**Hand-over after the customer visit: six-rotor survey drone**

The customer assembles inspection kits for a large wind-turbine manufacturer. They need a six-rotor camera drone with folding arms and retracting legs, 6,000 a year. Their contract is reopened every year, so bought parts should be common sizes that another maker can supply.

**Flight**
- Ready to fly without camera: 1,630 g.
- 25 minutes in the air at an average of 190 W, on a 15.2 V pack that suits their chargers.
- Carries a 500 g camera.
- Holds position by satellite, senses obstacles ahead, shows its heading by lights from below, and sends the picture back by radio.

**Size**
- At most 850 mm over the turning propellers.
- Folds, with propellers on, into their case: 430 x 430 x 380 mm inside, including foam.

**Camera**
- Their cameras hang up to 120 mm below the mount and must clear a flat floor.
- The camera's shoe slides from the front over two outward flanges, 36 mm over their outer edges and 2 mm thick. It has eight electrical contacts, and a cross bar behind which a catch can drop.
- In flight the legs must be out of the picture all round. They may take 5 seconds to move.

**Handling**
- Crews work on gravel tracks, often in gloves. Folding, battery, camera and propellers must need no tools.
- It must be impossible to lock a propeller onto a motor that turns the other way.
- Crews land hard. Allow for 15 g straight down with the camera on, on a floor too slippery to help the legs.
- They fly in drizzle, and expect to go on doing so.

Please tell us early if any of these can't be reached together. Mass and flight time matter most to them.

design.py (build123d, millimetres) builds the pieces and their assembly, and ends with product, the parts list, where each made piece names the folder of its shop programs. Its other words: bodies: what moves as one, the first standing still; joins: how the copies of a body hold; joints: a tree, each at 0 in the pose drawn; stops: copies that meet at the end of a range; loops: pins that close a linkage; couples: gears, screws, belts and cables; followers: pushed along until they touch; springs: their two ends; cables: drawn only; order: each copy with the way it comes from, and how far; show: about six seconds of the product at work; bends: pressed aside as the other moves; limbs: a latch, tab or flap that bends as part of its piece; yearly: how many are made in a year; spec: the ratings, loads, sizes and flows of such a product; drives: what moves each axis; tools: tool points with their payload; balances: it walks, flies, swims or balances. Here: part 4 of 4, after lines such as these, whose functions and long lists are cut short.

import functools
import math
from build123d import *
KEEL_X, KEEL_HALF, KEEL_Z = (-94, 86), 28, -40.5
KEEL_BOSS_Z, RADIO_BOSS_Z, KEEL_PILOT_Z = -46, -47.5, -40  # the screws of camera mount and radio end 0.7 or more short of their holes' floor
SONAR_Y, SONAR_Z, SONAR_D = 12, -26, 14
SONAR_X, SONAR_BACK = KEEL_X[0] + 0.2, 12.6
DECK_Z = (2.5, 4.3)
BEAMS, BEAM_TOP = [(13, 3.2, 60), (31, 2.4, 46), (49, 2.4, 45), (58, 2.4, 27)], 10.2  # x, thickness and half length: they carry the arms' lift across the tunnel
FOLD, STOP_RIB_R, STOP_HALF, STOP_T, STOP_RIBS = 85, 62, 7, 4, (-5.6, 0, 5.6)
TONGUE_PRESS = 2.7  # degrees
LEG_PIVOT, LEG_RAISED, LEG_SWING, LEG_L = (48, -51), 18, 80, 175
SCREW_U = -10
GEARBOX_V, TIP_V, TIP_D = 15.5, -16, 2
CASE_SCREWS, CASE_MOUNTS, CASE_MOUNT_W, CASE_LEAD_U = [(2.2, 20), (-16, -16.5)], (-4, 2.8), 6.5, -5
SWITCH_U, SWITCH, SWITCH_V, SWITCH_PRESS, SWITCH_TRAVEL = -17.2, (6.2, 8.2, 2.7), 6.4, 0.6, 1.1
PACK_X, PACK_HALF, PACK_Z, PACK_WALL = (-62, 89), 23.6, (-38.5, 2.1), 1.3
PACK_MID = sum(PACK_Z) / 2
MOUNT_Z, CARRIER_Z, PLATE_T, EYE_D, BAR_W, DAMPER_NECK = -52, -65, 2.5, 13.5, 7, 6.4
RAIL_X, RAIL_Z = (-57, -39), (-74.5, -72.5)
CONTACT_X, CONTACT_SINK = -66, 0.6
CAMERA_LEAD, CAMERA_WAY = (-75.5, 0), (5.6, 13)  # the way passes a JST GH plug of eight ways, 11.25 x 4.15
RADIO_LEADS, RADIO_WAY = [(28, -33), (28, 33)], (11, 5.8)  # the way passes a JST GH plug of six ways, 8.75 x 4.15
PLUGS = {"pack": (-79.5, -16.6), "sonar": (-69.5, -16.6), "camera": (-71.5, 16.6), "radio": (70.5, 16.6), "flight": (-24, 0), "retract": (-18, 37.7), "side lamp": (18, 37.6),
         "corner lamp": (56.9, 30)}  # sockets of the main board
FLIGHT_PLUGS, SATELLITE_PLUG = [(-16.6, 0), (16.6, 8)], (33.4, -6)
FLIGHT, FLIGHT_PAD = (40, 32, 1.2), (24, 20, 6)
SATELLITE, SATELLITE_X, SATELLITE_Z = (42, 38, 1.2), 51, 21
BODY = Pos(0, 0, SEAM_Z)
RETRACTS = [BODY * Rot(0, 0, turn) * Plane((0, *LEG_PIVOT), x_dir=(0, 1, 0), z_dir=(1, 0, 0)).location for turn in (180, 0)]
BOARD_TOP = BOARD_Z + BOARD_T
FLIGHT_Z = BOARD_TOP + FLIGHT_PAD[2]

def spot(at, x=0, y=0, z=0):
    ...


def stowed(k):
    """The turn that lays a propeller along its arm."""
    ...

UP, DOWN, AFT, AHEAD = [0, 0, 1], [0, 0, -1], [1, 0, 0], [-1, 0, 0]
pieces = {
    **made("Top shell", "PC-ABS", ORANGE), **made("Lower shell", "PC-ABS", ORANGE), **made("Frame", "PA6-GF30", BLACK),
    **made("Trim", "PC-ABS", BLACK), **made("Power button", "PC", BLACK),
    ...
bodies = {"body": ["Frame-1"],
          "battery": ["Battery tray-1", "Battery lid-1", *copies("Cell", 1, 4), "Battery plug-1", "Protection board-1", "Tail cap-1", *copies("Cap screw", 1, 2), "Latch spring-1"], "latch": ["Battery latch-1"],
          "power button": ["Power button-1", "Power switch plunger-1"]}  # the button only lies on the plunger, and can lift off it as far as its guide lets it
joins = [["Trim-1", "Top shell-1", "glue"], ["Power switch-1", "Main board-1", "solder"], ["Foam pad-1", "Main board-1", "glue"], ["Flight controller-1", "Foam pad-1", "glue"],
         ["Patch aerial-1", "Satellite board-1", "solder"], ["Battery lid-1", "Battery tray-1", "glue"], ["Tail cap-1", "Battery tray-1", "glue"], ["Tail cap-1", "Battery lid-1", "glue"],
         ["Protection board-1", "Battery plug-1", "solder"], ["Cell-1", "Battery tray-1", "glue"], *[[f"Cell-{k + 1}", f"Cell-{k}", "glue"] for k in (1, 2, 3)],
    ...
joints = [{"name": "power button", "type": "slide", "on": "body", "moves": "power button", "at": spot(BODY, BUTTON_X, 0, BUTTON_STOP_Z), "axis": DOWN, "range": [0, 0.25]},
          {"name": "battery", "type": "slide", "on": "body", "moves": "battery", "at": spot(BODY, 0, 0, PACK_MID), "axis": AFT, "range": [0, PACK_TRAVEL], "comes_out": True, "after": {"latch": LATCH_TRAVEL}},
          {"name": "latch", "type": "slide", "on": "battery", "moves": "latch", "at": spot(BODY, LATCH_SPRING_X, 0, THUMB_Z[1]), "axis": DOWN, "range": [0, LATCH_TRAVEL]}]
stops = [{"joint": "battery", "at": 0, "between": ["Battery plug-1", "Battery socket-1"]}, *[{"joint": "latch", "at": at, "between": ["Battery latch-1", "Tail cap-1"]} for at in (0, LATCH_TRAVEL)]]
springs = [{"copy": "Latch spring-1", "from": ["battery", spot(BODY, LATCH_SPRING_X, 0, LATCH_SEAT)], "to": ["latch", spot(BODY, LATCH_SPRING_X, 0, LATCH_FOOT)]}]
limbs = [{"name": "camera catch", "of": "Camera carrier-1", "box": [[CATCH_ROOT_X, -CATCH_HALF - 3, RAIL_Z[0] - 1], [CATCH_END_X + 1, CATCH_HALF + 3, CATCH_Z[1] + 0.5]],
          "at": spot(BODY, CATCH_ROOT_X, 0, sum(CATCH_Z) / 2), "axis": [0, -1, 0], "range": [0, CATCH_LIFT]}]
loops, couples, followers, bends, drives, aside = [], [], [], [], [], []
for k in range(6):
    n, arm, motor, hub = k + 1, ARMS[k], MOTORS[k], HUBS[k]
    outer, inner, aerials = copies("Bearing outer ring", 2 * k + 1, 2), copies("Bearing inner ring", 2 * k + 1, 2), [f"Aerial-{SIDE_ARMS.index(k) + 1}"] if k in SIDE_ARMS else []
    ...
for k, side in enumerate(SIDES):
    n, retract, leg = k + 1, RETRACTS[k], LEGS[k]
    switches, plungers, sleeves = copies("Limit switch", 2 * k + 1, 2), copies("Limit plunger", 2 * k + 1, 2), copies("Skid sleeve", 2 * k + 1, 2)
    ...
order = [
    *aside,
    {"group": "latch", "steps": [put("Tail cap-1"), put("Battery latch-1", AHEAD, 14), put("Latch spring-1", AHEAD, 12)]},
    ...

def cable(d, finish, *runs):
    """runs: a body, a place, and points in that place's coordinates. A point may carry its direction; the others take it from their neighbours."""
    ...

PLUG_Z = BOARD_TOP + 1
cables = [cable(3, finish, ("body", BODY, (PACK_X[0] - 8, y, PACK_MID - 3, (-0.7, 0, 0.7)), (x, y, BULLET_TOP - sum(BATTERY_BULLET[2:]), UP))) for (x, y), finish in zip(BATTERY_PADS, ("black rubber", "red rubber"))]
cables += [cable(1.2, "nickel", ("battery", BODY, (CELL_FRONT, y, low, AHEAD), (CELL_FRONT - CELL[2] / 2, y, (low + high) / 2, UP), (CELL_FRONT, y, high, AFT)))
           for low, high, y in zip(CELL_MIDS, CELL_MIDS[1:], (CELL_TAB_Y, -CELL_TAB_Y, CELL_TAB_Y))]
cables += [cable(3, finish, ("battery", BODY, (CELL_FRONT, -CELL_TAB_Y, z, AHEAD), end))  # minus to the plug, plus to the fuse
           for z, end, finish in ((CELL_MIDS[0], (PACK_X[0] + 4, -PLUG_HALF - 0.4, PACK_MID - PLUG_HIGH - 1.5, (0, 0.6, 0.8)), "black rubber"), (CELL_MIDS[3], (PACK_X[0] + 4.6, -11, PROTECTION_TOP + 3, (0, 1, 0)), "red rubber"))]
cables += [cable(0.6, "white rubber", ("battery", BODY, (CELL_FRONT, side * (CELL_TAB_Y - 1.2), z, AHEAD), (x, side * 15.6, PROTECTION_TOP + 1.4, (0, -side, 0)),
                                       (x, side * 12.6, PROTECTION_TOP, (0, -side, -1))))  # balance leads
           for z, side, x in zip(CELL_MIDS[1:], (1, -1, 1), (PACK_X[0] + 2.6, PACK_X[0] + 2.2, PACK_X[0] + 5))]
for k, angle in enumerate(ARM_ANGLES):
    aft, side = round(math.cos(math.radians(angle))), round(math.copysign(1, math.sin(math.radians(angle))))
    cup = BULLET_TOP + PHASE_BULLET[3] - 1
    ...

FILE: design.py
for retract, side in zip(RETRACTS, (-1, 1)):
    top, (x, y) = GEARBOX_V + 24, PLUGS["retract"]
    rising, onward = (0, 1, 0), [(-16.9, 14.6, (0, 1, 0)), (-16.9, top - 0.6, (0, 1, 0)), (-14.4, top + 2, AFT), (-8.2, top + 2.2, AFT)]
    tails = [*[([(SWITCH_U - SWITCH[0] / 2, -SWITCH_V, w / 2, (-0.3, 1, 0)), (-20.8, -2, w, rising), (-20.7, 8.2, w, rising), (-18.9, 11.4, w)], w) for w in (-1.75, 1.75)],
             *[([(-17.8, SWITCH_V + SWITCH[1] / 2, w, rising)], w) for w in (-0.6, 0.6)]]
    to_switches = [([*tail, *[(u, v, w, heading) for u, v, heading in onward]], 0.6, -0.5, w) for tail, w in tails]
    to_motor = [([(SCREW_U, top + 1.6, 8 * w, (1, 0, -0.6 * w))], 0.8, 0.5, w) for w in (0.5, -0.5)]
    for pin, (start, d, u, w) in enumerate(to_switches + to_motor):
        shift = side * (2.5 - pin)  # the two sockets face opposite ways
        cables += [cable(d, "black rubber", ("body", retract, *start, (CASE_LEAD_U + u, top + 5.2, w, rising), (CASE_LEAD_U + u, DECK_Z[1] - LEG_PIVOT[1], 0.8 * w, rising)),
                         ("body", BODY, (-8, side * (49 - shift), BEAM_TOP + 1), (x + shift, side * (45.5 - shift / 2), PLUG_Z - 0.3), (x + shift, side * y, PLUG_Z, (0, -side, 0))))]
(pack_x, pack_y), (sonar_x, sonar_y), (camera_x, camera_y), (radio_x, radio_y), (flight_x, _) = (PLUGS[name] for name in ("pack", "sonar", "camera", "radio", "flight"))
(loop_x, loop_y), LOOP_Z, LOOP_FRONT, LOOP_SIDE = FLIGHT_PLUGS[1], FLIGHT_Z + 6.4, -16, 20
cables += [
    cable(1.4, "white rubber", ("body", BODY, (pack_x, pack_y, PLUG_Z, (0, -1, 0)), (-82, -26.5, 8.5, (-0.25, 0, -1)), (-81.5, -21, -0.5), (-74, -16, -9), (PACK_X[0] - 8, -11, PACK_MID + 3, (0.6, 0.5, -0.6)))),
    cable(1.6, "black rubber", ("body", BODY, (sonar_x, sonar_y, PLUG_Z + 0.4, (0, -1, 0)), (-76.5, -25.5, 8.5), (-80, -23.5, -4), (SONAR_X + 11.8, -18, SONAR_Z + 8.5))),
    cable(2.4, "black rubber", ("body", BODY, (camera_x, camera_y, PLUG_Z + 0.9, (0, 1, 0)), (-78, 27, 7), (-77, 22, -7), (-73.8, 10.5, -24), (*CAMERA_LEAD, KEEL_Z, (0, -0.3, -1)), (-75, -1.5, MOUNT_Z - 1),
                                (CONTACT_X, 0, CARRIER_Z - PLATE_T, (0.5, 0, -1)))),
    *[cable(1.2, "black rubber", ("body", BODY * Pos(0.6 * j, 0.3 * j, 0.5 * j), (44, 25, RADIO_BOSS_Z + 0.8, (-1, 0.6, 0.25)), (34, 31, RADIO_BOSS_Z + 2.5), *[(RADIO_LEADS[1][0] + 1.5, RADIO_LEADS[1][1], z, UP) for z in (KEEL_Z + 1, -29)],
                           (25, 37.5, -12), (23.6, 42.4, 3), (22.8, 44, BOARD_TOP), (22.4, 38, PLUG_Z + 4.6), (30, 26, PLUG_Z + 3.4), (50, 24, PLUG_Z + 3), (63, 27.5, PLUG_Z + 3), (radio_x, radio_y + 6, PLUG_Z + 0.8, (0, -1, -0.15)),
                           (radio_x, radio_y, PLUG_Z + 0.6, (0, -1, 0))))
      for j in (-1, 1)],
    *[cable(0.7, "white rubber", ("body", BODY * Pos(0, pin - 6.5), (flight_x, 0, PLUG_Z, AHEAD), (flight_x - 11, 0, FLIGHT_Z - 0.6, UP), (flight_x - 5, 0, FLIGHT_Z + 3.6, AFT), (*FLIGHT_PLUGS[0], FLIGHT_Z + FLIGHT[2] + 1, AFT)))
      for pin in range(14)],
    *[cable(0.7, "black rubber", ("body", BODY, (loop_x, loop_y + left, FLIGHT_Z + FLIGHT[2] + 1, AFT), (loop_x + 4, loop_y + left, FLIGHT_Z + FLIGHT[2] + 1.2, AFT), (loop_x + 10 - left, (loop_y + LOOP_SIDE) / 2, LOOP_Z - 2.6, (0, 1, 0.2)),
                                  (loop_x + 4, LOOP_SIDE - left, LOOP_Z - 0.8, AHEAD), (LOOP_FRONT, LOOP_SIDE - left, LOOP_Z, AHEAD), (LOOP_FRONT - 13 + left, (LOOP_SIDE + SATELLITE_PLUG[1]) / 2, LOOP_Z, (0, -1, 0)),
                                  *[(x, SATELLITE_PLUG[1] + left, z, AFT) for x, z in ((LOOP_FRONT, LOOP_Z), (loop_x - 4, LOOP_Z), *[(SATELLITE_PLUG[0] + dx, SATELLITE_Z - SATELLITE[2] - 1) for dx in (-4.5, 0)])]))
      for left in (pin - 2.5 for pin in range(6))],
]


def spin(turns):
    return {f"rotor {k + 1}": 360 * turns + stowed(k) for k in range(6)}


def every(joint, value):
    return {f"{joint} {k + 1}": value for k in range(6)}


product = {
    "name": "Six-rotor survey drone with folding arms and retracting legs",
    "yearly": 6000,
    "pieces": pieces, "bodies": bodies, "joins": joins, "joints": joints, "stops": stops, "loops": loops, "couples": couples, "followers": followers, "limbs": limbs, "bends": bends, "springs": springs,
    "drives": drives, "tools": [{"on": "Camera carrier-1", "at": spot(BODY, sum(RAIL_X) / 2, 0, RAIL_Z[0]), "payload_kg": 0.5}], "balances": True,
    "cables": cables, "order": order,
    "show": [{"move": spin(4), "seconds": 2, "steady": True}, {"move": {**spin(8), "left leg": LEG_SWING, "right leg": LEG_SWING}, "seconds": 2, "steady": True},
             {"move": spin(9), "seconds": 0.8}, {"move": every("catch", TONGUE_PRESS), "seconds": 0.3}, {"move": every("fold", FOLD), "seconds": 1.5}],
    "spec": {"grams": 1630, "volts": 15.2, "watts": 190, "run_hours": 0.42},
}
